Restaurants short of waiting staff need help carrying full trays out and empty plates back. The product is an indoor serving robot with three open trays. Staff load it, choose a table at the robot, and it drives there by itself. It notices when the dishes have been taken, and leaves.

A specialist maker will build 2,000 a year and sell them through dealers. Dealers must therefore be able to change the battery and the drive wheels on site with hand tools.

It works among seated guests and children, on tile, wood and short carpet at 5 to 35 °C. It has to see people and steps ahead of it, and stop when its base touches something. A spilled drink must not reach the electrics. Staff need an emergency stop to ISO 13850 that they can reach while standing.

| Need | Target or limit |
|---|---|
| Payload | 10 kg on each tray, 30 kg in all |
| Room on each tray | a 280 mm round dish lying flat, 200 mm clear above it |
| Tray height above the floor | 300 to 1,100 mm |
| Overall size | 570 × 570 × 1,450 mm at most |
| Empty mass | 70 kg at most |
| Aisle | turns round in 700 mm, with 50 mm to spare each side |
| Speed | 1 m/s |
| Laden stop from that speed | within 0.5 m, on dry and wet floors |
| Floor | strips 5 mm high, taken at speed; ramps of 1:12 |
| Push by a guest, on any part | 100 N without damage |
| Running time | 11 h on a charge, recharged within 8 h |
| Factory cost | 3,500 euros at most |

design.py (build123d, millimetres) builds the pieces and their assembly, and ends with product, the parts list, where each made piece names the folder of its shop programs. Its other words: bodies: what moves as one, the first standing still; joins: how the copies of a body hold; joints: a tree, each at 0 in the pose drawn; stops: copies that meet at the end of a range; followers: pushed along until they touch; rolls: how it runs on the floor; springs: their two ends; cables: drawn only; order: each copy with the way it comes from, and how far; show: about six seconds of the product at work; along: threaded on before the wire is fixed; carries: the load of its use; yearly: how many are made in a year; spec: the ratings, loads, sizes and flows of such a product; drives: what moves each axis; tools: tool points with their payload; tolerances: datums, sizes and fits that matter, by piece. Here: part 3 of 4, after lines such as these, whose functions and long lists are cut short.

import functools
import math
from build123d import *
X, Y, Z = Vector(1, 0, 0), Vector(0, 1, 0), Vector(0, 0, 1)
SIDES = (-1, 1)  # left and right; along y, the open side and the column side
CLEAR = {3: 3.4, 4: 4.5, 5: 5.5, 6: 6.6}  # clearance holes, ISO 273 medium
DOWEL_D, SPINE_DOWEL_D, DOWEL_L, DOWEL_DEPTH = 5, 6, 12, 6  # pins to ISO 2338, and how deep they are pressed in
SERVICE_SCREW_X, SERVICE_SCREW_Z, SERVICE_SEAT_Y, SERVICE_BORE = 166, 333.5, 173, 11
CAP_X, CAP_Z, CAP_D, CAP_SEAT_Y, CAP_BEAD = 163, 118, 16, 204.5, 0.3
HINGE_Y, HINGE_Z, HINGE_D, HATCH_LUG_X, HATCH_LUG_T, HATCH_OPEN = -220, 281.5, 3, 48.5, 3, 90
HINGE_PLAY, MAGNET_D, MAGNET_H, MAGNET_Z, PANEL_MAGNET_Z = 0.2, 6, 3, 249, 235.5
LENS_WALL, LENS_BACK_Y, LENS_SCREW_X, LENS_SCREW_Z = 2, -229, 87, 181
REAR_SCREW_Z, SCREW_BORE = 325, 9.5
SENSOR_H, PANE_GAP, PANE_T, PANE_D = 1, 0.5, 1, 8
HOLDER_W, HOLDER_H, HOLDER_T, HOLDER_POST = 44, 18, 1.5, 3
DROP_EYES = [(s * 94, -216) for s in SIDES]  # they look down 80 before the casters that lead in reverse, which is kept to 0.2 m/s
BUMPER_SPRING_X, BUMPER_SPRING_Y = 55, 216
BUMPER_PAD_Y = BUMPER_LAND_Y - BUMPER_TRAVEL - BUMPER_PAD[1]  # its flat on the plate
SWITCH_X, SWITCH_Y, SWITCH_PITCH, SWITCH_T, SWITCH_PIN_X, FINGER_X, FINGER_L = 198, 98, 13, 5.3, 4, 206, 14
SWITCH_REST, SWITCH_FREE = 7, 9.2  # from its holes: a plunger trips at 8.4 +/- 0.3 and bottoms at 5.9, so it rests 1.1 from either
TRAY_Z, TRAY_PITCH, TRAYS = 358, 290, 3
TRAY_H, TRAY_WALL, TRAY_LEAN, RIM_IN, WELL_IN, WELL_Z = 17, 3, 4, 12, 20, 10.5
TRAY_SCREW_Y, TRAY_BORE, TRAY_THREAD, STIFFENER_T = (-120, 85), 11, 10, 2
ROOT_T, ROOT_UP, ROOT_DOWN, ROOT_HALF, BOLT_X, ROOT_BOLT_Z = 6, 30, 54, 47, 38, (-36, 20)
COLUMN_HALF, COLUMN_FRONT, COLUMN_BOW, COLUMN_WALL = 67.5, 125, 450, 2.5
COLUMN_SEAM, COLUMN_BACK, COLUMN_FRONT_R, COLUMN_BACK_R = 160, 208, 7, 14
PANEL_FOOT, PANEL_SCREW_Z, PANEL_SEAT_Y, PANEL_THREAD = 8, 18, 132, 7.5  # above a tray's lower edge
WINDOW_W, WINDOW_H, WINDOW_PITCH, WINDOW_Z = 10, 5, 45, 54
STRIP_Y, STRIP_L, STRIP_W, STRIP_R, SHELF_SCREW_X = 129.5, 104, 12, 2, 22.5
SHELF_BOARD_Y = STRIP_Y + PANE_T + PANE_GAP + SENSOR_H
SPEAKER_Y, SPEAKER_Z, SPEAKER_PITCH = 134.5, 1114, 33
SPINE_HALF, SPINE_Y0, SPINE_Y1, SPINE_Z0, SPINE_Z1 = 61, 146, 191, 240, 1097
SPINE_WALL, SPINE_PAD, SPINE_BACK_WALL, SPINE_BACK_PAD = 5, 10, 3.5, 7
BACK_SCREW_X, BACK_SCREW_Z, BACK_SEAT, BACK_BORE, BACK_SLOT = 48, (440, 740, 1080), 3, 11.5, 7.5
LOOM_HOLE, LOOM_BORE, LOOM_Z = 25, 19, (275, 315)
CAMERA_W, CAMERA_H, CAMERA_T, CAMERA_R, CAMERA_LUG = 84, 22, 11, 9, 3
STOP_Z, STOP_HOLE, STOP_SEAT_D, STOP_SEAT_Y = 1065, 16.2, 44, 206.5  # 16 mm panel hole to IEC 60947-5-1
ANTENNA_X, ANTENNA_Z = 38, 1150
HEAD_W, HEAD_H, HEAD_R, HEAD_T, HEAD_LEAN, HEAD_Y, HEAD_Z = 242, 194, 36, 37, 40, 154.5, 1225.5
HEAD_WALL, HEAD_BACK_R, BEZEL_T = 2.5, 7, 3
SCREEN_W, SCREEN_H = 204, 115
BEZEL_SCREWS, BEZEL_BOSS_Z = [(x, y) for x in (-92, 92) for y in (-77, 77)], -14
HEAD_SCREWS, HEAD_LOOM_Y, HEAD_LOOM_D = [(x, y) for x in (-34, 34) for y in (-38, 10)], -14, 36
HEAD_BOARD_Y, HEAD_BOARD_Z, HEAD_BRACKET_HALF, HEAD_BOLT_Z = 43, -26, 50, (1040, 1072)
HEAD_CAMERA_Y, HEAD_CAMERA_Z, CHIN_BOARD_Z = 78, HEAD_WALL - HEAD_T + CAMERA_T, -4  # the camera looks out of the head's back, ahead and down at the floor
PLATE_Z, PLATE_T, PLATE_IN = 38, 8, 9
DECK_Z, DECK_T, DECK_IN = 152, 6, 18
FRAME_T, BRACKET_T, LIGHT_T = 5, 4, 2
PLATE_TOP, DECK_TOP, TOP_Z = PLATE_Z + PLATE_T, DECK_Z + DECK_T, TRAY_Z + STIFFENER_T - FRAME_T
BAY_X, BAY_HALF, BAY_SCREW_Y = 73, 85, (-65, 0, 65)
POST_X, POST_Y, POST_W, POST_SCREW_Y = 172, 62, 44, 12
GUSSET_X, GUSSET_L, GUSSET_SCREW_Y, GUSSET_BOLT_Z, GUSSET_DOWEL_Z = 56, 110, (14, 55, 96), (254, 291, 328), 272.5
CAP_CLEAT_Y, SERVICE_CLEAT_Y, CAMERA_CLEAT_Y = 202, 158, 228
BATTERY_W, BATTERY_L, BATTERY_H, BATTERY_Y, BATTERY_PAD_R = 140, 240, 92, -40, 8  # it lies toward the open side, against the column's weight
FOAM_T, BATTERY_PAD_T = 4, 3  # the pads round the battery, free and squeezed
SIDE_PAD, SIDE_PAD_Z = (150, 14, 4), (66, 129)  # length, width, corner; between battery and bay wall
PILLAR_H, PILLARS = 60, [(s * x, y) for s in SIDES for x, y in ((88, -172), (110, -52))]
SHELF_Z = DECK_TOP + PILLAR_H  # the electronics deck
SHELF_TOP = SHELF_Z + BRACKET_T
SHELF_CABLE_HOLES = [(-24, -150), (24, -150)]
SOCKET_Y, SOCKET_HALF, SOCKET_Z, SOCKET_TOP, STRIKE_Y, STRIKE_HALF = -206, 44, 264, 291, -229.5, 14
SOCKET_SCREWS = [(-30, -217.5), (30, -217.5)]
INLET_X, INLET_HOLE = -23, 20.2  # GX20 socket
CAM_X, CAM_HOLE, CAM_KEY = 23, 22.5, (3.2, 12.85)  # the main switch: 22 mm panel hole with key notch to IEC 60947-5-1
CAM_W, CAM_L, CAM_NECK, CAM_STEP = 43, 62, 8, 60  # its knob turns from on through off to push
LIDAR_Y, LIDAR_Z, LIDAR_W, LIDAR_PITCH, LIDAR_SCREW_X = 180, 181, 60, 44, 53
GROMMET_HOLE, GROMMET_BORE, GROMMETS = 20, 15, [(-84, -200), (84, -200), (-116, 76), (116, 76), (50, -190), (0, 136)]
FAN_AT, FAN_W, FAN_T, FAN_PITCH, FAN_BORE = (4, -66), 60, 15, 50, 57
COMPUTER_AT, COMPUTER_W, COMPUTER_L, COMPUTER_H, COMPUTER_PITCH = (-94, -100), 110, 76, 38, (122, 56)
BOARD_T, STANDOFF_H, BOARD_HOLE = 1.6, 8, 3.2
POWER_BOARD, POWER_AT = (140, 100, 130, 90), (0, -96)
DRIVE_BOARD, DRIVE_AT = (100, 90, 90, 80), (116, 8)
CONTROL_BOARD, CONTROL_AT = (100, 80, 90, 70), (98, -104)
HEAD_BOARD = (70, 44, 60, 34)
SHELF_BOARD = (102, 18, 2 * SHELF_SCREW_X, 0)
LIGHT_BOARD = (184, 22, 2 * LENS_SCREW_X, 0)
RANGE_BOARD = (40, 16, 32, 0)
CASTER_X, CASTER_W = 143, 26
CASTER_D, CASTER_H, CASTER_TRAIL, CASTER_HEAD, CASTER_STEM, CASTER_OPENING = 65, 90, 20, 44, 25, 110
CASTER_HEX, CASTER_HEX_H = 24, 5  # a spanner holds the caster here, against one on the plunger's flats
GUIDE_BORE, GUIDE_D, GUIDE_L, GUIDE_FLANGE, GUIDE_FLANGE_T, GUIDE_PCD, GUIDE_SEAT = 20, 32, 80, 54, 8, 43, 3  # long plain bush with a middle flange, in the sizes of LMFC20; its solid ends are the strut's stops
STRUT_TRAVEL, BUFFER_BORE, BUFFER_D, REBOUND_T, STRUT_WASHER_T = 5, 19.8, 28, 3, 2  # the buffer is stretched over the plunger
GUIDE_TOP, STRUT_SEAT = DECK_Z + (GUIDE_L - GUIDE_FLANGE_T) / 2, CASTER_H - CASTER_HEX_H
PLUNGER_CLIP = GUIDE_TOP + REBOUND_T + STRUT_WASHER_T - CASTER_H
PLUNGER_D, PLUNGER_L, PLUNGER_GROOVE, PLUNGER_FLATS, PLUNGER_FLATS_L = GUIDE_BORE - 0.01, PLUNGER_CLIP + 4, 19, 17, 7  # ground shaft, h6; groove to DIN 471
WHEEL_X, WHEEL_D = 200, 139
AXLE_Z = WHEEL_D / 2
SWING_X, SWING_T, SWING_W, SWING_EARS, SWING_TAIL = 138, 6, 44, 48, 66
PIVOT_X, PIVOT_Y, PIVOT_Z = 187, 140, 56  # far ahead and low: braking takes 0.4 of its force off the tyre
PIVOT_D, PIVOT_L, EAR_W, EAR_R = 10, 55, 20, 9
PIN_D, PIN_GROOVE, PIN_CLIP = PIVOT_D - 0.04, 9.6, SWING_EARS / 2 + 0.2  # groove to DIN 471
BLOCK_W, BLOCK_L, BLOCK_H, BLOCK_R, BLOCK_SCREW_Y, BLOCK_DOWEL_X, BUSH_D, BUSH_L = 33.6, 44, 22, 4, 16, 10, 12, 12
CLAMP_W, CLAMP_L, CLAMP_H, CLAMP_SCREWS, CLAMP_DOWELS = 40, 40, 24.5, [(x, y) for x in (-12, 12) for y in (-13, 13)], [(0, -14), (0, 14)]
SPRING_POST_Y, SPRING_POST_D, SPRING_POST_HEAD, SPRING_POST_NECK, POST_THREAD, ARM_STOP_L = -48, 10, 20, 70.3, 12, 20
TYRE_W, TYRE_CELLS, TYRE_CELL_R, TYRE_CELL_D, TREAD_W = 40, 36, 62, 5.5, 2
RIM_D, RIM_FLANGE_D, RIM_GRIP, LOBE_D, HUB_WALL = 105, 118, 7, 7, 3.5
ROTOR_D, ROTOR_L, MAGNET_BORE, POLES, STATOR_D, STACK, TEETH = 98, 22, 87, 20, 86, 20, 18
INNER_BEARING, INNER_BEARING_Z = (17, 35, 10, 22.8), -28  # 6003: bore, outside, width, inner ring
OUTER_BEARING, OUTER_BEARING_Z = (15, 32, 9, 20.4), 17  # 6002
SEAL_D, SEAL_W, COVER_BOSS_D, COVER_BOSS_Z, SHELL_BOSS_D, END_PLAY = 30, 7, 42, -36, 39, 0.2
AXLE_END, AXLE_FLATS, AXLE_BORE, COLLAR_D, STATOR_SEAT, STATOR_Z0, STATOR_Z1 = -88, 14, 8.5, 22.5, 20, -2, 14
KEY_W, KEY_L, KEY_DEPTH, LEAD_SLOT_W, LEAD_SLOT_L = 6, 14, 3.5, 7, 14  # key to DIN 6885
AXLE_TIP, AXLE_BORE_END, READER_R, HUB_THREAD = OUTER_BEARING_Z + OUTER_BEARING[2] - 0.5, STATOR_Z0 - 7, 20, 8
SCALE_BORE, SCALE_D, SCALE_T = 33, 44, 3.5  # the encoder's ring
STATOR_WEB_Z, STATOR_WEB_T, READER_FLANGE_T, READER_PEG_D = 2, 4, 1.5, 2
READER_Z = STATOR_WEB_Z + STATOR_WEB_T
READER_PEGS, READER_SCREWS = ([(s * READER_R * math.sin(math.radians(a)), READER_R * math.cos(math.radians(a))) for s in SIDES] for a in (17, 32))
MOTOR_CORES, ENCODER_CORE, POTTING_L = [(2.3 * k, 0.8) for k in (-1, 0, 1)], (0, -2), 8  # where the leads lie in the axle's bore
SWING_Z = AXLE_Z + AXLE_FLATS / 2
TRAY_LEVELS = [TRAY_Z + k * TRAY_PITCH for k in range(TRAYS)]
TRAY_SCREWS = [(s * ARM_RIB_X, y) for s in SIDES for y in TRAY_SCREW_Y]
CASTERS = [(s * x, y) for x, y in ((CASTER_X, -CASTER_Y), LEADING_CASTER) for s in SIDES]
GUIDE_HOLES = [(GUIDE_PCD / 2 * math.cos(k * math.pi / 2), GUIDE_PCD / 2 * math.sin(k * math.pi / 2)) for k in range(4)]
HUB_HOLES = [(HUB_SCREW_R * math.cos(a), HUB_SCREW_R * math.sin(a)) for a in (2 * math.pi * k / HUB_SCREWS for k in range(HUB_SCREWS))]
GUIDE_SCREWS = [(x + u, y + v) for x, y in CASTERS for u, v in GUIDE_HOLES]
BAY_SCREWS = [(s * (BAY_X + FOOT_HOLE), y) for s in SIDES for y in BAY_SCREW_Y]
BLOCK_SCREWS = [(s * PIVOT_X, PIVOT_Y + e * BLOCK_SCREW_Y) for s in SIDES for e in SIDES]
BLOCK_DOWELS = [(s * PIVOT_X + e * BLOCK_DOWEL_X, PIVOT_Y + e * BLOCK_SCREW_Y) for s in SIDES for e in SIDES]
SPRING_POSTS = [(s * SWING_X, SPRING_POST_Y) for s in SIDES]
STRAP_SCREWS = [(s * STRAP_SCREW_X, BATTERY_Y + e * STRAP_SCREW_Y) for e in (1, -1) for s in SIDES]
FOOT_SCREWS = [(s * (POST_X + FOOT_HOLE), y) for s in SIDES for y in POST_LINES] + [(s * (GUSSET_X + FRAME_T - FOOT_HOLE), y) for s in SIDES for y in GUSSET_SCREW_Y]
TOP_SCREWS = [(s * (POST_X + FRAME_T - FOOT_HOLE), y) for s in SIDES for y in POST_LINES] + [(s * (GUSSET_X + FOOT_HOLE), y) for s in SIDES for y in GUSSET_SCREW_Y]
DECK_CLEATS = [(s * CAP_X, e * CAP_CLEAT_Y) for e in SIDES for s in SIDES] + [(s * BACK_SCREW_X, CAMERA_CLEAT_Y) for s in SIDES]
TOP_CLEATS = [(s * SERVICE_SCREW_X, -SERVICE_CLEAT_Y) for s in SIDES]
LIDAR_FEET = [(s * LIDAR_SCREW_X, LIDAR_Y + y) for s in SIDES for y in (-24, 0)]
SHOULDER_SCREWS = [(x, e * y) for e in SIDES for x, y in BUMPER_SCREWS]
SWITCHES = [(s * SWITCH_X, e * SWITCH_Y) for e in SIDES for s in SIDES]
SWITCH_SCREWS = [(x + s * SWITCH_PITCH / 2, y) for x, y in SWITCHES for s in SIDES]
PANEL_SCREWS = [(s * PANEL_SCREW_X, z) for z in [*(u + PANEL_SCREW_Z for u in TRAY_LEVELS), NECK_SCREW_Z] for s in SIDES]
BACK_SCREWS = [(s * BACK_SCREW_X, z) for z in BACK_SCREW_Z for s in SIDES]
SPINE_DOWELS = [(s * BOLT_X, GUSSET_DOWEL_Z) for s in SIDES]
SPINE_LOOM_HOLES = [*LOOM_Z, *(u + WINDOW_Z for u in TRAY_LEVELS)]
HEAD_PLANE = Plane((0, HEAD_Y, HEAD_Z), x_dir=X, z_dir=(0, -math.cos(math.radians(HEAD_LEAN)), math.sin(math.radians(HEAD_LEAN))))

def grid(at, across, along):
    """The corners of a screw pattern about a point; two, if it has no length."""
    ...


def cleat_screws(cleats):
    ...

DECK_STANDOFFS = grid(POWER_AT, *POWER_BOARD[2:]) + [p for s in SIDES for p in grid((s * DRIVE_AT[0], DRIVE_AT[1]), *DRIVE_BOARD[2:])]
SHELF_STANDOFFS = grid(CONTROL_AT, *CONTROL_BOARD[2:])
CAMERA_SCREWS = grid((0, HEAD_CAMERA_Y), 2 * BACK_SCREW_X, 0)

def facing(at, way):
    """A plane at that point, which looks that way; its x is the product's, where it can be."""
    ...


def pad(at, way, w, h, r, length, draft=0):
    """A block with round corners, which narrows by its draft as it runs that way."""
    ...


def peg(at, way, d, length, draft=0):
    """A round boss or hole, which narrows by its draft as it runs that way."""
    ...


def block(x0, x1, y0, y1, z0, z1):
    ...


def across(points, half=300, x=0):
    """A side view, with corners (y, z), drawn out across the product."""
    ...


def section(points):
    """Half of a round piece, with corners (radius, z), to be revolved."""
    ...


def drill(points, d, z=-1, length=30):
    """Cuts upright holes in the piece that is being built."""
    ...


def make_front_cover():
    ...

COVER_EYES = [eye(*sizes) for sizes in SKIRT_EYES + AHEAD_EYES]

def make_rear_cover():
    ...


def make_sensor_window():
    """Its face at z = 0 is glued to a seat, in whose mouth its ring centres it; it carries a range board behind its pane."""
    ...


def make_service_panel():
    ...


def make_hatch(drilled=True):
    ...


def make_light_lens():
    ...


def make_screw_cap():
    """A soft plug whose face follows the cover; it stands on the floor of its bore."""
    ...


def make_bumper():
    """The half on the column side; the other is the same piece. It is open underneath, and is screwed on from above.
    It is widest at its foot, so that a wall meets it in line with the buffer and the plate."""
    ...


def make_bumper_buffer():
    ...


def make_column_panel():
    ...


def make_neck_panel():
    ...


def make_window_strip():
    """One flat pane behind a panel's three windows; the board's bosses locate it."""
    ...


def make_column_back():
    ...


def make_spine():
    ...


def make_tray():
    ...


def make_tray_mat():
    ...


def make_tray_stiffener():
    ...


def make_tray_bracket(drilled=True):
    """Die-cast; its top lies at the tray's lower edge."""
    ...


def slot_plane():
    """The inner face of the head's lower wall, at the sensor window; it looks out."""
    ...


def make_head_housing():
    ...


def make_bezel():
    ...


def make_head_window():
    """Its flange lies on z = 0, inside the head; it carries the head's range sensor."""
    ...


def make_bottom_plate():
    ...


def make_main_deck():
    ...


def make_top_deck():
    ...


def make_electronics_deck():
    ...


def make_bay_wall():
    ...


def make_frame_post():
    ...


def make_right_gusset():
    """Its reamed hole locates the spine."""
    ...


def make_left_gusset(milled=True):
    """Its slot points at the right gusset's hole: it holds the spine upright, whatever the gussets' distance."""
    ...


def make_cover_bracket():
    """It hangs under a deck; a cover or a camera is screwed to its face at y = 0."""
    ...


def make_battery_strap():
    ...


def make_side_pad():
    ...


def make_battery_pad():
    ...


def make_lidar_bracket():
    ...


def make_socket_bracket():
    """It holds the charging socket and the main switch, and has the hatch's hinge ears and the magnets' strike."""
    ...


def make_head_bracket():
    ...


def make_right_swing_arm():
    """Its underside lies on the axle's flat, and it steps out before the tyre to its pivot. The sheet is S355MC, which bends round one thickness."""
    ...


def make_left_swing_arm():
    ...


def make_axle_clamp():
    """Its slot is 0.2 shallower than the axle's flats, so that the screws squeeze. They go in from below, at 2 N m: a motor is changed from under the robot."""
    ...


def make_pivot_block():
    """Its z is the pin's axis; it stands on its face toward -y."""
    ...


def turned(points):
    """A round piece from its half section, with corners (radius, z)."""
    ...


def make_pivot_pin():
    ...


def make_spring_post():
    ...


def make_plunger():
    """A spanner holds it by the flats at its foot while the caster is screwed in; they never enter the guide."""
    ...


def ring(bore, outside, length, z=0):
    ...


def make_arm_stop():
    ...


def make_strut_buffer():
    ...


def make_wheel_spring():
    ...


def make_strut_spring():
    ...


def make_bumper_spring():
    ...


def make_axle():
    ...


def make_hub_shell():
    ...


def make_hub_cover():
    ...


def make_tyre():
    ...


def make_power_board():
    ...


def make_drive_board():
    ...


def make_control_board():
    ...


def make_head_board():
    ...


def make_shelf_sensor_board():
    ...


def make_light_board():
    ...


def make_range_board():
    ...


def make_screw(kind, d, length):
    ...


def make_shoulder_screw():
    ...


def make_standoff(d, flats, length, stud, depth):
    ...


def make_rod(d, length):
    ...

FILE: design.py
def make_circlip(groove, width, t):
    with BuildPart() as clip:
        with BuildSketch():
            Circle(groove / 2 + width)
            with Locations((0, -groove / 2 - width / 2)):
                RectangleRounded(8, 2 * width, 1)
                Rectangle(2.4, 4 * width, mode=Mode.SUBTRACT)
            Circle(groove / 2, mode=Mode.SUBTRACT)
        extrude(amount=t)
    return clip.part


def make_key():
    with BuildPart() as key:
        with BuildSketch():
            SlotOverall(KEY_L, KEY_W)
        extrude(amount=KEY_W)
    return key.part


def make_o_ring():
    with BuildPart() as o_ring:
        Torus((GUIDE_BORE + REBOUND_T) / 2, REBOUND_T / 2)
    return o_ring.part


def make_pivot_bush():
    return turned([(PIVOT_D / 2, 1), (9, 1), (9, 0), (BUSH_D / 2, 0), (BUSH_D / 2, 1 - BUSH_L), (PIVOT_D / 2, 1 - BUSH_L)])


def make_grommet(hole, bore, wall):
    """It is pushed in until its tapered lip springs out behind the wall."""
    r, end = hole / 2, -wall - 2.5
    return turned([(bore / 2, 2, 0.4), (r + 2.5, 2, 0.8), (r + 2.5, 0), (r, 0), (r, -wall), (r + 0.8, -wall), (r - 0.5, end), (bore / 2, end, 0.4)])


def make_lead_potting():
    with BuildPart() as potting:
        add(peg((0, 0, 0), Z, AXLE_BORE - 0.04, POTTING_L))
        drill(MOTOR_CORES, 2)
        drill([ENCODER_CORE], 2.5)
    return potting.part


def make_strut_guide():
    """Its flange lies under z = 0."""
    with BuildPart() as guide:
        add(ring(GUIDE_BORE, GUIDE_FLANGE, GUIDE_FLANGE_T, -GUIDE_FLANGE_T))
        add(ring(GUIDE_BORE, GUIDE_D, GUIDE_L, GUIDE_TOP - DECK_Z - GUIDE_L))
        drill(GUIDE_HOLES, CLEAR[5], -GUIDE_FLANGE_T)
        drill(GUIDE_HOLES, 9, -GUIDE_FLANGE_T, GUIDE_FLANGE_T - GUIDE_SEAT)
    return guide.part


def make_caster_head():
    seat, r = -CASTER_HEX_H, CASTER_HEAD / 2
    rivet = [(0, seat - 9.9), (8.5, seat - 9.9), (8.5, seat - 7.9), (6, seat - 7.9), (6, seat - 5)]
    with BuildPart() as head:
        revolve(section([*rivet, (r, seat - 5), (r, seat, 0.8), (6, seat), (6, CASTER_STEM - 1), (5, CASTER_STEM), (0, CASTER_STEM)]), Axis.Z)
        with BuildSketch():
            RegularPolygon(CASTER_HEX / 2, 6, major_radius=False)
        extrude(amount=seat)
    return head.part


def make_caster_fork():
    """The wheel trails toward -y."""
    top, t, gap, axle = -CASTER_HEX_H - 5.2, 2.5, CASTER_W + 3, (-CASTER_TRAIL, CASTER_D / 2 - CASTER_H)
    with BuildPart() as fork:
        with BuildSketch(Plane.XY.offset(top)):
            Circle(CASTER_HEAD / 2)
            Rectangle(gap + 2 * t, 30)
            Circle(6.1, mode=Mode.SUBTRACT)
        extrude(amount=-t)
        cheek = [(15, top), (-15, top), (axle[0] - 13, axle[1] - 9, 8), (axle[0] + 6, axle[1] - 9, 8)]
        add([across(cheek, t / 2, s * (gap + t) / 2) for s in SIDES])
        add(peg((-gap / 2, *axle), X, 8, gap))
        add([peg((s * gap / 2, *axle), X * s, 12, t + 2.5) for s in SIDES])
    return fork.part


def make_caster_wheel():
    r, side = CASTER_D / 2, CASTER_W / 2
    half = [(4.1, side + 1.3), (9, side + 1.3), (9, side / 2), (r - 9, side / 2), (r - 9, side), (r, side, 4)]
    return turned([*half, *((p[0], -p[1], *p[2:]) for p in reversed(half))])


def make_bearing_inner(bore, outside, width, inner):
    return ring(bore, inner, width)


def make_bearing_outer(bore, outside, width, inner):
    return ring(inner + 0.5, outside, width)


def make_shaft_seal():
    r, lip = SEAL_D / 2, INNER_BEARING[0] / 2
    return turned([(r, 0), (r, SEAL_W), (r - 1.5, SEAL_W), (r - 1.5, 1.5), (lip + 2.5, 1.5), (lip + 2.5, 6), (lip + 0.8, 6), (lip, 4.5), (lip + 1, 0)])


def make_stator():
    with BuildPart() as stator:
        with BuildSketch():
            Circle(STATOR_D / 2)
            Circle(STATOR_D / 2 - 2, mode=Mode.SUBTRACT)
            with PolarLocations(STATOR_D / 2, TEETH, 180 / TEETH):
                Rectangle(8, 2.5, mode=Mode.SUBTRACT)
            with PolarLocations(35, TEETH):
                Rectangle(13, 5)
            Circle(30)
            Circle(25, mode=Mode.SUBTRACT)
        extrude(amount=STACK / 2, both=True)
        add([ring(STATOR_SEAT, 52, STATOR_WEB_T, STATOR_WEB_Z), ring(STATOR_SEAT, 30, STATOR_Z1 - STATOR_Z0, STATOR_Z0)])
        add(block(-KEY_W / 2, KEY_W / 2, 0, STATOR_SEAT / 2 + 2.8, STATOR_Z0, STATOR_Z1), mode=Mode.SUBTRACT)
        drill([(0, READER_R)], 6, 0, READER_Z)  # for the encoder's lead
        drill(READER_PEGS, READER_PEG_D + 0.04, 0, READER_Z)
        drill(READER_SCREWS, 2, 0, READER_Z)
    return stator.part


def make_winding():
    with BuildPart() as winding:
        turn = pad((30.5, 0, 0), X, 9, STACK + 8, 3, 9.5) - block(30, 41, -2.5, 2.5, -STACK / 2, STACK / 2)
        with PolarLocations(0, TEETH):
            add(turn)
        add(ring(64, 70, 2, -STACK / 2 - 4.5))  # the star point and the links between the coils
    return winding.part


def make_magnet_ring():
    with BuildPart() as rotor:
        with BuildSketch():
            Circle(ROTOR_D / 2 - 0.03)
            Circle(MAGNET_BORE / 2, mode=Mode.SUBTRACT)
            with PolarLocations(MAGNET_BORE / 2, POLES):
                Rectangle(5, 1.5, mode=Mode.SUBTRACT)
        extrude(amount=ROTOR_L / 2, both=True)
    return rotor.part


def make_encoder_reader():
    """Two pegs locate it on the stator's web, 1 from the ring."""
    with BuildPart() as reader:
        with BuildSketch(Plane.XY.offset(READER_Z)):
            SlotArc(CenterArc((0, 0), READER_R, 58, 64, mode=Mode.PRIVATE), 8)
        extrude(amount=READER_FLANGE_T)
        add(pad((0, READER_R - 0.5, READER_Z), Z, 12, 6, 1, OUTER_BEARING_Z - SCALE_T - 1 - READER_Z))
        add([peg((x, y, READER_Z), -Z, READER_PEG_D, 3) for x, y in READER_PEGS])
        drill(READER_SCREWS, 2.4)
    return reader.part


def make_battery():
    with BuildPart() as battery:
        Box(BATTERY_W, BATTERY_L, BATTERY_H, align=(Align.CENTER, Align.CENTER, Align.MIN))
        fillet(battery.edges(), 4)
        add(pad((50, -BATTERY_L / 2, 60), -Y, 18, 10, 3, 8))  # its socket
    return battery.part


def make_computer():
    with BuildPart() as computer:
        add(pad((0, 0, 0), Z, COMPUTER_W, COMPUTER_L, 3, COMPUTER_H))
        add(pad((0, 0, 0), Z, COMPUTER_PITCH[0] + 10, COMPUTER_PITCH[1] + 12, 3, 2))
        with Locations((0, 0, COMPUTER_H)):
            with GridLocations(0, 7, 1, 10):  # cooling fins
                Box(COMPUTER_W, 4.5, 20, mode=Mode.SUBTRACT)
        drill(grid((0, 0), *COMPUTER_PITCH), CLEAR[4], length=4)
    return computer.part


def make_fan_frame():
    with BuildPart() as frame:
        add(pad((0, 0, 0), Z, FAN_W, FAN_W, 4, FAN_T))
        drill([(0, 0)], FAN_BORE)
        add([peg((0, 0, 0), Z, 29, 2.4), peg((0, 0, 0), Z, 6, 10)])
        with PolarLocations(21, 3, 90):
            Box(16, 3, 2.4, align=(Align.CENTER, Align.CENTER, Align.MIN))
        drill(grid((0, 0), FAN_PITCH, FAN_PITCH), 4.3)
    return frame.part


def make_fan_rotor():
    with BuildPart() as rotor:
        add(peg((0, 0, 2.6), Z, 29, FAN_T - 3))
        with Locations((0, 0, 8.6)):
            with PolarLocations(20, 7):
                Box(14, 13, 1, rotation=(40, 0, 0))
        drill([(0, 0)], 6.1, 0, 10.2)
    return rotor.part


def make_lidar_base():
    with BuildPart() as base:
        add(pad((0, 0, 0), Z, LIDAR_W, LIDAR_W, 12, 26))
        drill(grid((0, 0), LIDAR_PITCH, LIDAR_PITCH), 4, 0, 10)
    return base.part


def make_lidar_window():
    return turned([(0, 26), (28, 26), (26.5, 47, 3), (0, 47)])


def make_depth_camera():
    with BuildPart() as camera:
        add(pad((0, 0, 0), Z, CAMERA_W, CAMERA_H, CAMERA_R, CAMERA_T))
        add(pad((0, 0, 0), Z, 2 * BACK_SCREW_X + 12, 12, 6, CAMERA_LUG))
        drill([(x, 0) for x in (-28, -9, 9, 28)], 9, CAMERA_T - 1)  # two imagers, projector and colour camera
        drill(grid((0, 0), 2 * BACK_SCREW_X, 0), CLEAR[4])
    return camera.part


def make_screen():
    with BuildPart() as screen:
        add(pad((0, 0, 0), -Z, SCREEN_W - 0.5, SCREEN_H - 0.5, 2, BEZEL_T))
        add(pad((0, 0, -BEZEL_T), -Z, SCREEN_W + 12, SCREEN_H + 13, 2, 5))
        add(pad((0, -45, -BEZEL_T - 5), -Z, 120, 30, 2, 6))  # its driver
    return screen.part


def make_speaker():
    with BuildPart() as speaker:
        add(pad((0, 0, 0), Z, 40, 40, 3.2, 0.8))
        revolve(section([(0, -18), (15, -18), (15, -8), (16.5, -8), (18, 0), (19.5, 0), (19.5, 2), (0, 2)]), Axis.Z)
        revolve(section([(0, -2.5), (5.5, -4.5), (14, 1), (17.5, 1), (17.5, 2), (0, 2)]), Axis.Z, mode=Mode.SUBTRACT)
        drill(grid((0, 0), SPEAKER_PITCH, SPEAKER_PITCH), 3.2)
    return speaker.part


def make_antenna():
    with BuildPart() as antenna:
        add(pad((0, 0, 0), Z, 12, 42, 1, 0.8))
    return antenna.part


def make_stop_body():
    return turned([(0, -28), (7.9, -28), (7.9, -9.5), (8, -9.5), (8, 0), (10, 0), (10, 5, 1.2), (6.7, 5), (6.7, 0), (0, 0)])


def make_stop_head():
    return turned([(0, 4.2), (6.55, 4.2), (6.55, 13), (15, 13, 1.5), (15, 27, 7), (0, 27)])


def make_panel_nut(d, flats, t):
    with BuildPart() as nut:
        with BuildSketch():
            RegularPolygon(flats / 2, 6, major_radius=False)
            Circle(d / 2, mode=Mode.SUBTRACT)
        extrude(amount=t)
    return nut.part


def make_charging_socket():
    with BuildPart() as socket:
        revolve(section([(0, -8.5), (10, -8.5), (10, -2.5), (12, -2.5), (12, 0), (10, 0), (10, 13), (8.5, 13), (8.5, 2), (0, 2)]), Axis.Z)
        with Locations((0, 0, -1.5)):
            with PolarLocations(5.5, 3, 90):
                Cylinder(1.25, 24)
    return socket.part

def make_main_switch():
    """A mounting plate and three stages of contacts behind the panel, and a keyed neck through it."""
    with BuildPart() as switch:
        add(pad((0, 0, 0), -Z, CAM_W, CAM_W, 8, CAM_L))
        for z in (-20, -34, -48):
            add(pad((0, 0, z), Z, CAM_W + 2, CAM_W + 2, 8, 0.6) - pad((0, 0, z), Z, CAM_W - 1, CAM_W - 1, 7.5, 0.6), mode=Mode.SUBTRACT)
        add(peg((0, 0, 0), Z, 22, CAM_NECK))
        add(pad((0, CAM_KEY[1] / 2, 0), Z, CAM_KEY[0] - 0.2, CAM_KEY[1] - 0.4, 0.5, LIGHT_T - 0.2))
        drill([(0, 0)], 6.1, -10, 10 + CAM_NECK)
    return switch.part


def make_switch_knob():
    with BuildPart() as knob:
        revolve(section([(0, -9.9), (3, -9.9), (3, CAM_NECK + 0.1), (10, CAM_NECK + 0.1), (10, CAM_NECK + 3, 0.8), (0, CAM_NECK + 3)]), Axis.Z)
        add(pad((0, 0, CAM_NECK + 3), Z, 6, 18, 2.5, 9, 3))
    return knob.part


def make_switch_case():
    """Its plunger looks toward +y, out of a rubber boot, and its leads are potted in at the back."""
    with BuildPart() as case:
        add(pad((0, 1, 0), Z, SWITCH_PITCH + 5.5, 7.6, 1, SWITCH_T))
        add(pad((0, -3.5, 0), Z, 8, 7, 1, SWITCH_T))
        add(peg((SWITCH_PIN_X, 4.8, SWITCH_T / 2), Y, 4.6, 0.9, 20))
        add(peg((SWITCH_PIN_X, 1.4, SWITCH_T / 2), Y, 2.6, 6), mode=Mode.SUBTRACT)
        drill(grid((0, 0), SWITCH_PITCH, 0), 3.1)
    return case.part


def make_switch_plunger():
    return turned([(0, 2.6), (1.25, 2.6), (1.25, SWITCH_REST, 0.8), (0, SWITCH_REST)])


# ---------------------------------------------------------------- assembly


def on(at, way):
    return Location(facing(at, way))


def upright(points, z):
    return [Pos(x, y, z) for x, y in points]


def hanging(points, z):
    return [on((x, y, z), -Z) for x, y in points]


def fronting(points, y, side=-1):
    return [on((x, y, z), Y * side) for x, z in points]


def outward(side, x, y, z):
    """A place whose z points out to that side, and whose y points up."""
    return Location(Plane((side * x, y, z), x_dir=Y * side, z_dir=X * side))


def screwed(boards, sizes, top=True):
    """The places of the screws that hold these boards, with their heads on the side of the parts or on the other."""
    return [board * (Pos(x, y, BOARD_T) if top else on((x, y, 0), -Z)) for board in boards for x, y in grid((0, 0), *sizes[2:])]


HEAD = Location(HEAD_PLANE)
HUBS = [outward(s, WHEEL_X, 0, AXLE_Z) for s in SIDES]
PIVOTS = [outward(s, PIVOT_X, PIVOT_Y, PIVOT_Z) for s in SIDES]
SWINGS = [Pos(s * SWING_X, 0, SWING_Z) for s in SIDES]
SWITCH_PLACES = [Location(Plane((x, y, PLATE_TOP + SWITCH_T * (x * y > 0)), x_dir=(x, 0, 0), z_dir=(0, 0, -x * y))) for x, y in SWITCHES]  # plungers face inward, and lie outboard
POWER_PLACE = Pos(*POWER_AT, DECK_TOP + STANDOFF_H)
DRIVE_PLACES = [Pos(s * DRIVE_AT[0], DRIVE_AT[1], DECK_TOP + STANDOFF_H) for s in SIDES]
CONTROL_PLACE = Pos(*CONTROL_AT, SHELF_TOP + STANDOFF_H)
HEAD_BOARD_PLACE = HEAD * Pos(0, HEAD_BOARD_Y, HEAD_BOARD_Z)
SHELF_PLACES = [on((0, SHELF_BOARD_Y + BOARD_T, u + WINDOW_Z), -Y) for u in TRAY_LEVELS]
LIGHT_PLACE = on((0, LENS_BACK_Y + BOARD_T, LENS_SCREW_Z), -Y)
EYE_PLACES = hanging(DROP_EYES, PLATE_TOP) + [Location(seat) for seat in COVER_EYES]
RANGE_PLACES = [place * Pos(0, 0, -HOLDER_T - PANE_GAP - SENSOR_H - BOARD_T) for place in EYE_PLACES]
DROP_PLACES, SKIRT_PLACES, AHEAD_PLACES = RANGE_PLACES[:2], RANGE_PLACES[2:6], RANGE_PLACES[6:]
CHIN_PLACE = HEAD * Location(slot_plane()) * Pos(0, 0, CHIN_BOARD_Z - BOARD_T)
STOP_PLACE = on((0, STOP_SEAT_Y, STOP_Z), Y)
INLET_PLACE, CAM_PLACE = (on((x, SOCKET_Y + LIGHT_T, SOCKET_Z), -Y) for x in (INLET_X, CAM_X))

if __name__ == "__main__":
    tray, mat, stiffener, tray_bracket = make_tray(), make_tray_mat(), make_tray_stiffener(), make_tray_bracket()
    column_panel, strip, bumper, cap = make_column_panel(), make_window_strip(), make_bumper(), make_screw_cap()
    bay_wall, post, cleat, strap, side_pad = make_bay_wall(), make_frame_post(), make_cover_bracket(), make_battery_strap(), make_side_pad()
    clamp, pivot_block, pin, spring_post = make_axle_clamp(), make_pivot_block(), make_pivot_pin(), make_spring_post()
    arm_stop, buffer, plunger, guide, o_ring = make_arm_stop(), make_strut_buffer(), make_plunger(), make_strut_guide(), make_o_ring()
    wheel_spring, strut_spring, bumper_spring = make_wheel_spring(), make_strut_spring(), make_bumper_spring()
    axle, shell, hub_lid, tyre, key, seal = make_axle(), make_hub_shell(), make_hub_cover(), make_tyre(), make_key(), make_shaft_seal()
    stator, winding, rotor, reader, scale_ring = make_stator(), make_winding(), make_magnet_ring(), make_encoder_reader(), ring(SCALE_BORE, SCALE_D, SCALE_T)
    inboard = make_bearing_inner(*INNER_BEARING), make_bearing_outer(*INNER_BEARING)
    outboard = make_bearing_inner(*OUTER_BEARING), make_bearing_outer(*OUTER_BEARING)
    pin_clip, stator_clip, bush, potting = make_circlip(PIN_GROOVE, 1.8, 1), make_circlip(STATOR_SEAT - 1, 2.6, 1.2), make_pivot_bush(), make_lead_potting()
    deck_grommet, shelf_grommet = (make_grommet(GROMMET_HOLE, GROMMET_BORE, wall) for wall in (DECK_T, BRACKET_T))
    spine_grommet = make_grommet(LOOM_HOLE, LOOM_BORE, SPINE_WALL)
    caster_head, fork, caster_wheel, washer = make_caster_head(), make_caster_fork(), make_caster_wheel(), ring(GUIDE_BORE + 0.2, BUFFER_D, STRUT_WASHER_T)
    drive_board, shelf_board, range_board = make_drive_board(), make_shelf_sensor_board(), make_range_board()
    camera, antenna, case, switch_plunger = make_depth_camera(), make_antenna(), make_switch_case(), make_switch_plunger()
    standoff, pillar = make_standoff(3, 5.5, STANDOFF_H, 6, 6), make_standoff(6, 10, PILLAR_H, 10, 15)
    hinge_pin, magnet, shoulder = make_rod(HINGE_D, 8), make_rod(MAGNET_D, MAGNET_H), make_shoulder_screw()
    m5x8, m5x12, m5x14, m5x16 = (make_screw("ISO4762", 5, length) for length in (8, 12, 14, 16))
    m4x12, m4x30 = (make_screw("ISO4762", 4, length) for length in (12, 30))
    m3x10, m6x16 = make_screw("ISO4762", 3, 10), make_screw("ISO4762", 6, 16)
    m4x8, m4x10, m4x20 = (make_screw("ISO7380", 4, length) for length in (8, 10, 20))
    m2x5, m3x6, m3x12 = (make_screw("ISO7045", *size) for size in ((2, 5), (3, 6), (3, 12)))
    button = make_screw("ISO7380", 5, 12)
    stubby, short, long, stout = (make_screw("TAPPING", *size) for size in ((2.9, 6.5), (2.9, 8), (2.9, 9.5), (3.9, 9.5)))
    dowel, spine_dowel, tray_seal = make_rod(DOWEL_D, DOWEL_L), make_rod(SPINE_DOWEL_D, DOWEL_L), ring(5.3, 10, 1)
    sensor_window, bumper_buffer, strut_clip = make_sensor_window(), make_bumper_buffer(), make_circlip(PLUNGER_GROOVE, 2.6, 1.2)
    struts = upright(CASTERS, CASTER_H)
    assembly = Compound(children=[
        Pos(0, 0, PLATE_Z) * make_bottom_plate(),  # Bottom plate
        *[Rot(0, 0, 180 * (s < 0)) * Pos(BAY_X, 0, PLATE_TOP) * bay_wall for s in SIDES],  # Bay wall
        *[place * m5x14 for place in hanging(BAY_SCREWS, PLATE_Z)],  # Bay screw
        Pos(0, 0, DECK_Z) * make_main_deck(),  # Main deck
        *[place * m5x12 for place in upright(BAY_SCREWS + SPRING_POSTS, DECK_TOP)],  # Deck screw
        *[Pos(s * POST_X, e * POST_Y, DECK_TOP) * Rot(0, 0, 180 * (s < 0)) * post for s in SIDES for e in SIDES],  # Frame post
        Location() * make_left_gusset(),  # Left gusset
        Location() * make_right_gusset(),  # Right gusset
        *[place * m5x12 for place in upright(FOOT_SCREWS, DECK_TOP + FRAME_T)],  # Flange screw
        Pos(0, 0, TOP_Z) * make_top_deck(),  # Top deck
        *[place * button for place in upright(TOP_SCREWS, TOP_Z + FRAME_T)],  # Top deck screw
        *[Pos(x, y, z) * Rot(0, 0, 180 * (y < 0)) * cleat for at, z in ((DECK_CLEATS, DECK_Z), (TOP_CLEATS, TOP_Z)) for x, y in at],  # Cover bracket
        *[place * m4x10 for place in upright(cleat_screws(DECK_CLEATS), DECK_TOP) + upright(cleat_screws(TOP_CLEATS), TOP_Z + FRAME_T)],  # Bracket screw
        *[place * deck_grommet for place in upright(GROMMETS, DECK_TOP)],  # Deck grommet
        # swing arms
        *[place * pivot_block for place in PIVOTS],  # Pivot block
        *[place * on((0, 0, e * BLOCK_W / 2), Z * e) * bush for place in PIVOTS for e in SIDES],  # Pivot bush
        *[place * m5x16 for place in hanging(BLOCK_SCREWS + SPRING_POSTS, PLATE_Z)],  # Plate screw
        *[place * dowel for place in upright(BLOCK_DOWELS, PLATE_TOP - DOWEL_DEPTH)],  # Block dowel
        SWINGS[0] * make_left_swing_arm(),  # Left swing arm
        SWINGS[1] * make_right_swing_arm(),  # Right swing arm
        *[place * pin for place in PIVOTS],  # Pivot pin
        *[place * on((0, 0, e * (PIN_CLIP + 0.05)), Z * e) * pin_clip for place in PIVOTS for e in SIDES],  # Pivot circlip
        *[place * Pos(0, 0, -0.2) * clamp for place in SWINGS],  # Axle clamp
        *[place * spot * dowel for place in SWINGS for spot in hanging(CLAMP_DOWELS, DOWEL_DEPTH)],  # Clamp dowel
        *[place * screw * m4x30 for place in SWINGS for screw in hanging(CLAMP_SCREWS, -0.2 - CLAMP_H)],  # Clamp screw
        *[place * spring_post for place in upright(SPRING_POSTS, PLATE_TOP)],  # Spring post
        *[place * arm_stop for z in (0, SPRING_POST_NECK - ARM_STOP_L) for place in upright(SPRING_POSTS, PLATE_TOP + z)],  # Arm stop
        *[place * wheel_spring for place in upright(SPRING_POSTS, SWING_Z + SWING_T)],  # Wheel spring
        # hub motors
        *[place * axle for place in HUBS],  # Axle
        *[place * Location(Plane((0, STATOR_SEAT / 2 - KEY_DEPTH, (STATOR_Z0 + STATOR_Z1) / 2), x_dir=Z, z_dir=Y)) * key for place in HUBS],  # Stator key
        *[place * stator for place in HUBS],  # Motor stator
        *[place * winding for place in HUBS],  # Motor winding
        *[place * Pos(0, 0, STATOR_Z1 + 0.05) * stator_clip for place in HUBS],  # Stator circlip
        *[place * reader for place in HUBS],  # Encoder reader
        *[place * screw * m2x5 for place in HUBS for screw in upright(READER_SCREWS, READER_Z + READER_FLANGE_T)],  # Reader screw
        *[place * Pos(0, 0, AXLE_END) * potting for place in HUBS],  # Lead potting
        *[place * Pos(0, 0, OUTER_BEARING_Z - SCALE_T) * scale_ring for place in HUBS],  # Encoder ring
        *[place * rotor for place in HUBS],  # Motor rotor
        *[place * Pos(0, 0, INNER_BEARING_Z) * inboard[0] for place in HUBS],  # Inboard bearing inner
        *[place * Pos(0, 0, INNER_BEARING_Z) * inboard[1] for place in HUBS],  # Inboard bearing outer
        *[place * Pos(0, 0, OUTER_BEARING_Z) * outboard[0] for place in HUBS],  # Outboard bearing inner
        *[place * Pos(0, 0, OUTER_BEARING_Z) * outboard[1] for place in HUBS],  # Outboard bearing outer
        *[place * Pos(0, 0, COVER_BOSS_Z) * seal for place in HUBS],  # Shaft seal
        *[place * shell for place in HUBS],  # Hub shell
        *[place * hub_lid for place in HUBS],  # Hub cover
        *[place * screw * m3x10 for place in HUBS for screw in hanging(HUB_HOLES, -TYRE_W / 2 - HUB_WALL)],  # Hub screw
        *[place * tyre for place in HUBS],  # Tyre
        # casters
        *[place * guide for place in upright(CASTERS, DECK_Z)],  # Strut guide
        *[place * m5x8 for place in hanging(GUIDE_SCREWS, DECK_Z - GUIDE_SEAT)],  # Guide screw
        *[place * plunger for place in struts],  # Plunger
        *[place * buffer for place in struts],  # Strut buffer
        *[place * strut_spring for place in upright(CASTERS, STRUT_SEAT)],  # Strut spring
        *[place * o_ring for place in upright(CASTERS, GUIDE_TOP + REBOUND_T / 2)],  # Rebound ring
        *[place * Pos(0, 0, PLUNGER_CLIP - STRUT_WASHER_T) * washer for place in struts],  # Strut washer
        *[place * Pos(0, 0, PLUNGER_CLIP) * strut_clip for place in struts],  # Strut circlip
        *[place * caster_head for place in struts],  # Caster head
        *[place * fork for place in struts],  # Caster fork
        *[place * on((0, -CASTER_TRAIL, CASTER_D / 2 - CASTER_H), X) * caster_wheel for place in struts],  # Caster wheel
        # bumper
        *[Rot(0, 0, 180 * (e < 0)) * bumper for e in SIDES],  # Bumper
        *[place * shoulder for place in upright(SHOULDER_SCREWS, PLATE_TOP)],  # Shoulder screw
        *[Rot(0, 0, 180 * (e < 0)) * Pos(0, BUMPER_PAD_Y, PLATE_Z) * bumper_buffer for e in SIDES],  # Bumper buffer
        *[on((s * BUMPER_SPRING_X, e * BUMPER_SPRING_Y, PLATE_Z + PLATE_T / 2), Y * e) * bumper_spring for e in SIDES for s in SIDES],  # Bumper spring
        *[place * case for place in SWITCH_PLACES],  # Bumper switch
        *[place * on((SWITCH_PIN_X, 0, SWITCH_T / 2), Y) * switch_plunger for place in SWITCH_PLACES],  # Switch plunger
        *[place * m3x12 for place in upright(SWITCH_SCREWS, PLATE_TOP + SWITCH_T)],  # Switch screw
        # supply, boards and sensors
        Pos(0, BATTERY_Y, PLATE_TOP) * make_battery_pad(),  # Battery pad
        *[outward(s, BAY_X - FOAM_T, 0, z) * side_pad for s in SIDES for z in SIDE_PAD_Z],  # Side pad
        Pos(0, BATTERY_Y, PLATE_TOP + BATTERY_PAD_T) * make_battery(),  # Battery
        *[Pos(0, BATTERY_Y, PLATE_TOP) * Rot(0, 0, angle) * strap for angle in (0, 180)],  # Battery strap
        *[place * m4x12 for place in upright(STRAP_SCREWS, PLATE_TOP + BRACKET_T)],  # Strap screw
        *[place * standoff for place in upright(DECK_STANDOFFS, DECK_TOP) + upright(SHELF_STANDOFFS, SHELF_TOP)],  # Standoff
        POWER_PLACE * make_power_board(),  # Power board
        *[place * drive_board for place in DRIVE_PLACES],  # Drive board
        CONTROL_PLACE * make_control_board(),  # Control board
        *[place * sensor_window for place in EYE_PLACES],  # Sensor window
        *[place * range_board for place in [*RANGE_PLACES, CHIN_PLACE]],  # Range board
        *[place * m3x6 for place in screwed([POWER_PLACE], POWER_BOARD) + screwed(DRIVE_PLACES, DRIVE_BOARD) + screwed([CONTROL_PLACE], CONTROL_BOARD)],  # Board screw
        *[place * stubby for place in screwed([*RANGE_PLACES, CHIN_PLACE], RANGE_BOARD, False)],  # Range board screw
        *[place * pillar for place in upright(PILLARS, DECK_TOP)],  # Pillar
        Pos(0, 0, SHELF_Z) * make_electronics_deck(),  # Electronics deck
        *[place * shelf_grommet for place in upright(SHELF_CABLE_HOLES, SHELF_TOP)],  # Electronics deck grommet
        *[place * m6x16 for place in upright(PILLARS, SHELF_TOP)],  # Pillar screw
        Pos(*COMPUTER_AT, SHELF_TOP) * make_computer(),  # Computer
        *[place * m4x8 for place in upright(grid(COMPUTER_AT, *COMPUTER_PITCH), SHELF_TOP + 2)],  # Computer screw
        Pos(*FAN_AT, SHELF_TOP) * make_fan_frame(),  # Fan frame
        Pos(*FAN_AT, SHELF_TOP) * make_fan_rotor(),  # Fan rotor
        *[place * m4x20 for place in upright(grid(FAN_AT, FAN_PITCH, FAN_PITCH), SHELF_TOP + FAN_T)],  # Fan screw
        Location() * make_socket_bracket(),  # Socket bracket
        *[place * m4x8 for place in upright(SOCKET_SCREWS, SHELF_TOP + LIGHT_T)],  # Socket bracket screw
        INLET_PLACE * make_charging_socket(),  # Charging socket
        INLET_PLACE * Pos(0, 0, LIGHT_T) * make_panel_nut(20, 23, 2),  # Charging socket nut
        CAM_PLACE * make_main_switch(),  # Main switch
        CAM_PLACE * make_switch_knob(),  # Main switch knob
        CAM_PLACE * Pos(0, 0, LIGHT_T) * make_panel_nut(22, 27, 4),  # Main switch nut
        Pos(0, LIDAR_Y, DECK_TOP) * make_lidar_bracket(),  # Lidar bracket
        *[place * m4x8 for place in upright(LIDAR_FEET, DECK_TOP + LIGHT_T)],  # Lidar bracket screw
        Pos(0, LIDAR_Y, LIDAR_Z) * make_lidar_base(),  # Lidar base
        Pos(0, LIDAR_Y, LIDAR_Z) * make_lidar_window(),  # Lidar window
        *[place * m4x8 for place in hanging(grid((0, LIDAR_Y), LIDAR_PITCH, LIDAR_PITCH), LIDAR_Z - LIGHT_T)],  # Lidar screw
        *[place * camera for place in (on((0, CAMERA_CLEAT_Y, CAP_Z), Y), HEAD * on((0, HEAD_CAMERA_Y, HEAD_CAMERA_Z), -Z))],  # Depth camera
        *[on((s * BACK_SCREW_X, CAMERA_CLEAT_Y + CAMERA_LUG, CAP_Z), Y) * m4x8 for s in SIDES],  # Camera screw
        *[HEAD * place * stout for place in upright(CAMERA_SCREWS, HEAD_CAMERA_Z)],  # Head camera screw
        # base covers
        Location() * make_front_cover(),  # Front cover
        Location() * make_rear_cover(),  # Rear cover
        *[on((s * CAP_X, e * CAP_SEAT_Y, CAP_Z), Y * e) * m4x8 for e in SIDES for s in SIDES],  # Cover screw
        *[place * m4x10 for place in fronting(grid((0, REAR_SCREW_Z), 2 * BACK_SCREW_X, 0), SPINE_Y1 + BACK_SEAT, 1)],  # Rear cover screw
        *[on((s * CAP_X, e * CAP_SEAT_Y, CAP_Z), Y * e) * Rot(0, 0, 180 * (s < 0)) * cap for e in SIDES for s in SIDES],  # Screw cap
        Location() * make_service_panel(),  # Service panel
        on((0, STRIKE_Y, PANEL_MAGNET_Z), -Y) * magnet,  # Panel magnet
        *[place * m4x20 for place in fronting(grid((0, SERVICE_SCREW_Z), 2 * SERVICE_SCREW_X, 0), -SERVICE_SEAT_Y)],  # Service screw
        Location() * make_hatch(),  # Hatch
        *[on((s * (SOCKET_HALF + 0.5), HINGE_Y, HINGE_Z), X * s) * hinge_pin for s in SIDES],  # Hinge pin
        on((0, STRIKE_Y, MAGNET_Z), -Y) * magnet,  # Hatch magnet
        Location() * make_light_lens(),  # Light lens
        LIGHT_PLACE * make_light_board(),  # Light board
        *[place * long for place in screwed([LIGHT_PLACE], LIGHT_BOARD, False)],  # Lens screw
        # column and trays
        Location() * make_spine(),  # Spine
        *[on((0, SPINE_Y0, z), -Y) * spine_grommet for z in SPINE_LOOM_HOLES],  # Spine grommet
        *[place * spine_dowel for place in fronting(SPINE_DOWELS, SPINE_Y0 + DOWEL_DEPTH)],  # Spine dowel
        *[on((s * BOLT_X, SPINE_Y0 - FRAME_T, z), -Y) * m6x16 for z in GUSSET_BOLT_Z for s in SIDES],  # Gusset bolt
        *[Pos(0, 0, u) * tray_bracket for u in TRAY_LEVELS[1:]],  # Tray bracket
        *[on((s * BOLT_X, SPINE_Y0 - ROOT_T, u + z), -Y) * m6x16 for u in TRAY_LEVELS[1:] for z in ROOT_BOLT_Z for s in SIDES],  # Tray bracket bolt
        *[Pos(0, 0, u) * stiffener for u in TRAY_LEVELS[1:]],  # Tray stiffener
        *[Pos(0, 0, u) * tray for u in TRAY_LEVELS],  # Tray
        *[place * tray_seal for place in upright(TRAY_SCREWS, TRAY_Z + STIFFENER_T + TRAY_WALL)],  # Tray sealing washer
        *[place * button for u in TRAY_LEVELS for place in upright(TRAY_SCREWS, u + STIFFENER_T + TRAY_WALL + (u == TRAY_Z))],  # Tray screw
        *[Pos(0, 0, u + WELL_Z) * mat for u in TRAY_LEVELS],  # Tray mat
        *[Pos(0, 0, u) * column_panel for u in TRAY_LEVELS[:-1]],  # Column panel
        Pos(0, 0, TRAY_LEVELS[-1]) * make_neck_panel(),  # Neck panel
        *[place * m4x20 for place in fronting(PANEL_SCREWS, PANEL_SEAT_Y)],  # Panel screw
        *[on((0, STRIP_Y, u + WINDOW_Z), Y) * strip for u in TRAY_LEVELS],  # Window strip
        *[place * shelf_board for place in SHELF_PLACES],  # Shelf sensor board
        *[place * stubby for place in screwed(SHELF_PLACES, SHELF_BOARD, False)],  # Shelf board screw
        on((0, SPEAKER_Y + 0.8, SPEAKER_Z), -Y) * make_speaker(),  # Speaker
        *[place * short for place in fronting(grid((0, SPEAKER_Z), SPEAKER_PITCH, SPEAKER_PITCH), SPEAKER_Y + 0.8, 1)],  # Speaker screw
        Location() * make_column_back(),  # Column back
        *[place * m4x10 for place in fronting(BACK_SCREWS, SPINE_Y1 + BACK_SEAT, 1)],  # Column back screw
        *[on((s * ANTENNA_X, COLUMN_BACK - 5, ANTENNA_Z), -Y) * antenna for s in SIDES],  # Antenna
        STOP_PLACE * make_stop_body(),  # Emergency stop body
        STOP_PLACE * make_stop_head(),  # Emergency stop button
        STOP_PLACE * Pos(0, 0, -COLUMN_WALL - 4) * make_panel_nut(16, 19, 4),  # Emergency stop nut
        # head
        Location() * make_head_bracket(),  # Head bracket
        *[on((s * BOLT_X, SPINE_Y0 - BRACKET_T, z), -Y) * m6x16 for z in HEAD_BOLT_Z for s in SIDES],  # Head bracket bolt
        HEAD * make_head_housing(),  # Head housing
        *[HEAD * place * m4x8 for place in upright(HEAD_SCREWS, HEAD_WALL - HEAD_T)],  # Head screw
        HEAD * Location(slot_plane()) * make_head_window(),  # Head window
        HEAD_BOARD_PLACE * make_head_board(),  # Head board
        *[place * short for place in screwed([HEAD_BOARD_PLACE], HEAD_BOARD)],  # Head board screw
        HEAD * make_bezel(),  # Bezel
        HEAD * make_screen(),  # Touch screen
        *[HEAD * place * long for place in hanging(BEZEL_SCREWS, BEZEL_BOSS_Z - HEAD_WALL)],  # Bezel screw
    ])


# ---------------------------------------------------------------- product

WHITE, GREY, STEEL, PAINT = "white plastic", "#757575 plastic", "mild steel S235", "black paint"

MADE = {
    "Front cover": ("ABS", WHITE), "Rear cover": ("ABS", WHITE), "Service panel": ("ABS", WHITE), "Hatch": ("ABS", WHITE),
    "Screw cap": ("silicone", WHITE), "Light lens": ("PC", "#1fc878 plastic"), "Bumper": ("PC-ABS", "#5c5c5c plastic"),
    "Column panel": ("ABS", WHITE), "Neck panel": ("ABS", WHITE), "Column back": ("ABS", WHITE), "Window strip": ("PC", "black plastic"),
    "Head housing": ("PC-ABS", WHITE), "Bezel": ("PC-ABS", "#262626 plastic"), "Head window": ("PC", "black plastic"),
    "Tray": ("PC-ABS", GREY), "Tray mat": ("silicone", "#7d7d7d plastic"), "Tray stiffener": ("aluminium 5052-H32", "aluminium"),
    "Tray bracket": ("aluminium A380", "#5c5c5c paint"), "Spine": ("aluminium 6063-T6", "aluminium"),
    "Bottom plate": (STEEL, PAINT), "Main deck": (STEEL, PAINT), "Top deck": (STEEL, PAINT), "Electronics deck": (STEEL, "zinc steel"),
    "Bay wall": (STEEL, PAINT), "Frame post": (STEEL, PAINT), "Left gusset": (STEEL, PAINT), "Right gusset": (STEEL, PAINT),
    "Cover bracket": (STEEL, "zinc steel"), "Battery strap": (STEEL, "zinc steel"), "Lidar bracket": (STEEL, "zinc steel"),
    "Socket bracket": (STEEL, "zinc steel"), "Head bracket": (STEEL, "zinc steel"), "Left swing arm": ("structural steel S355", "zinc steel"),
    "Axle clamp": ("aluminium 6061-T6", "aluminium"), "Pivot block": ("aluminium 6061-T6", "aluminium"),
    "Pivot pin": ("stainless steel 303", "stainless steel"), "Spring post": ("aluminium 6061-T6", "aluminium"),
    "Plunger": ("hardened shaft steel", "ground steel"), "Axle": ("steel C45", "blackened steel"),
    "Hub shell": ("aluminium A380", "aluminium"), "Hub cover": ("aluminium A380", "aluminium"), "Tyre": ("rubber NR", "black rubber"),
    "Arm stop": ("rubber NR", "black rubber"), "Strut buffer": ("rubber NR", "black rubber"), "Battery pad": ("foam", "black rubber"),
    "Wheel spring": ("spring steel", "red paint"), "Strut spring": ("spring steel", "red paint"), "Bumper spring": ("stainless steel 304", "stainless steel"),
    "Side pad": ("foam", "black rubber"), "Right swing arm": ("structural steel S355", "zinc steel"),
    "Sensor window": ("PC", "black plastic"), "Bumper buffer": ("rubber NR", "black rubber"),
    **{name: ("FR4", "green plastic") for name in ("Power board", "Drive board", "Control board", "Head board", "Shelf sensor board", "Light board", "Range board")},
}
STANDARD = {  # screws in metal, and the casters' stems, are locked by a nylon patch to DIN 267-28; the names leave it out
    "ISO4762 M3x10": ["Hub screw"],
    "ISO4762 M4x12": ["Strap screw"],
    "ISO4762 M4x30": ["Clamp screw"],
    "ISO4762 M5x8": ["Guide screw"],
    "ISO4762 M5x12": ["Deck screw", "Flange screw"],
    "ISO4762 M5x14": ["Bay screw"],
    "ISO4762 M5x16": ["Plate screw"],
    "ISO4762 M6x16": ["Pillar screw", "Gusset bolt", "Tray bracket bolt", "Head bracket bolt"],
    "ISO7380 M4x8": ["Computer screw", "Socket bracket screw", "Lidar bracket screw", "Lidar screw", "Camera screw", "Cover screw", "Head screw"],
    "ISO7380 M4x10": ["Bracket screw", "Rear cover screw", "Column back screw"],
    "ISO7380 M5x12": ["Top deck screw", "Tray screw"],
    "ISO7045 M2x5": ["Reader screw"],
    "ISO7045 M3x6": ["Board screw"],
    "ISO7045 M3x12": ["Switch screw"],
    "TAPPING 2.9x6.5": ["Range board screw", "Shelf board screw"],
    "TAPPING 2.9x8": ["Speaker screw", "Head board screw"],
    "TAPPING 2.9x9.5": ["Lens screw", "Bezel screw"],
    "TAPPING 3.9x9.5": ["Head camera screw"],
    "NYLON M5": ["Tray sealing washer"],
    "BEARING 6003": ["Inboard bearing inner", "Inboard bearing outer"],
    "BEARING 6002": ["Outboard bearing inner", "Outboard bearing outer"],
    "ISO2338 3x8": ["Hinge pin"],
    "ISO2338 5x12": ["Block dowel", "Clamp dowel"],
    "ISO2338 6x12": ["Spine dowel"],
    "MAGNET 6x3": ["Hatch magnet", "Panel magnet"],
    "ORING 20x3": ["Rebound ring"],
}
MOTOR = "frameless brushless outrunner motor 98 x 20, 24 V 150 W, 3 N m rated, 9 N m peak, 10 pole pairs"
ENCODER = "absolute magnetic ring encoder 44 mm, 4096 steps, SPI, 5 V"
CASTER = "swivel castor with ball bearings, polyurethane wheel 65 x 26, stem M12 x 25 on a hexagon, 50 kg"
LIDAR = "2D lidar scanner, 20 m, 12 V 3 W"
FAN = "axial fan 60 x 60 x 15, 12 V, 28 m3/h"
SWITCH = "sealed long-stroke plunger microswitch 18.5 x 5.3, IP67, 0.1 A, with moulded-in leads"
STOP = "latching emergency stop switch for a 16 mm hole, mushroom 30, 2 NC, 3 A"
INLET = "round charging socket GX20 with nut, 3 pins, 10 A"
CAM_SWITCH = "rotary cam switch for a 22 mm hole, 43 x 43, 3 latching positions, 6 contacts, 20 A each"


def unit(name, material, finish, grams, *threads):
    return {"bought": name, "material": material, "finish": finish, "grams": grams, **({"threads": list(threads)} if threads else {})}


def grommet(hole, bore, wall, grams):
    return {**unit(f"push-in rubber grommet for a {hole} mm hole, bore {bore}, {wall} mm panel", "rubber", "black rubber", grams), "flexible": True}


def thread(male, d, pitch, z0, z1, at=(0, 0)):
    return {"male": male, "d": d, "pitch": pitch, "from": [*at, z0], "to": [*at, z1]}


UNITS = {
    "Motor stator": unit(MOTOR, "electrical steel", "dark grey steel", 400, *(thread(False, 2, 0.4, READER_Z, STATOR_WEB_Z, at) for at in READER_SCREWS)),
    "Motor winding": unit(MOTOR, "copper", "copper", 170),
    "Motor rotor": unit(MOTOR, "steel with neodymium magnets", "nickel", 255),
    "Encoder reader": unit(ENCODER, "pbt", "black plastic", 2),
    "Encoder ring": unit(ENCODER, "bonded ferrite", "black ferrite", 9),
    "Stator key": unit("parallel key DIN6885 A 6 x 6 x 14, steel C45", "steel C45", "bright steel", 3.6),
    **{name: {**unit("circlip DIN 471 for a 20 mm shaft, 1.2 thick", "spring steel", "blackened steel", 1.5), "flexible": True} for name in ("Stator circlip", "Strut circlip")},
    "Pivot circlip": {**unit("circlip DIN 471 for a 10 mm shaft, 1 thick", "spring steel", "blackened steel", 0.4), "flexible": True},
    "Shaft seal": unit("rotary shaft seal 17 x 30 x 7, type A, nbr", "rubber", "black rubber", 7.4),
    "Pivot bush": unit("flanged composite bush 10 x 12 x 12, flange 18", "steel strip with bronze and PTFE lining", "tin", 4.2),
    "Strut guide": unit("plain linear bush 20 x 32 x 80, middle flange 54, a greased PTFE liner at each end, bore F8, 8000 N", "steel with bronze and PTFE lining", "ground steel", 380),
    "Strut washer": unit("support washer DIN 988 S 20 x 28 x 2", "spring steel", "blackened steel", 4.7),
    "Caster head": unit(CASTER, "zinc steel", "zinc steel", 100, thread(True, 12, 1.75, 0, CASTER_STEM)),
    "Caster fork": unit(CASTER, "zinc steel", "blackened steel", 100),
    "Caster wheel": unit(CASTER, "polyurethane rubber", "#2c2c2c plastic", 100),
    "Shoulder screw": unit("shoulder screw 5 x 4, M4, with a low head 14 across, 10.9", "alloy steel", "blackened steel", 4.8, thread(True, 4, 0.7, 0, -7)),
    "Standoff": unit("brass board spacer M3 x 8, stud 6", "brass", "brass", 1.8, thread(True, 3, 0.5, 0, -6), thread(False, 3, 0.5, STANDOFF_H, STANDOFF_H - 6)),
    "Pillar": unit("brass hexagon spacer M6 x 60, stud 10", "brass", "brass", 43, thread(True, 6, 1, 0, -10), thread(False, 6, 1, PILLAR_H, PILLAR_H - 15)),
    "Deck grommet": grommet(GROMMET_HOLE, GROMMET_BORE, DECK_T, 2.7),
    "Electronics deck grommet": grommet(GROMMET_HOLE, GROMMET_BORE, BRACKET_T, 2.3),
    "Spine grommet": grommet(LOOM_HOLE, LOOM_BORE, SPINE_WALL, 3.4),
    "Lead potting": unit("polyurethane potting resin, 0.4 ml", "polyurethane", "black plastic", 0.4),
    "Bumper switch": unit(SWITCH, "pbt", "black plastic", 1.4),
    "Switch plunger": unit(SWITCH, "pom", "white plastic", 0.04),
    "Battery": unit("lithium-ion battery pack 7S7P, 25.2 V 35 Ah, with protection circuit and thermistor", "pc-abs case", "#2a5fb0 plastic", 5000),
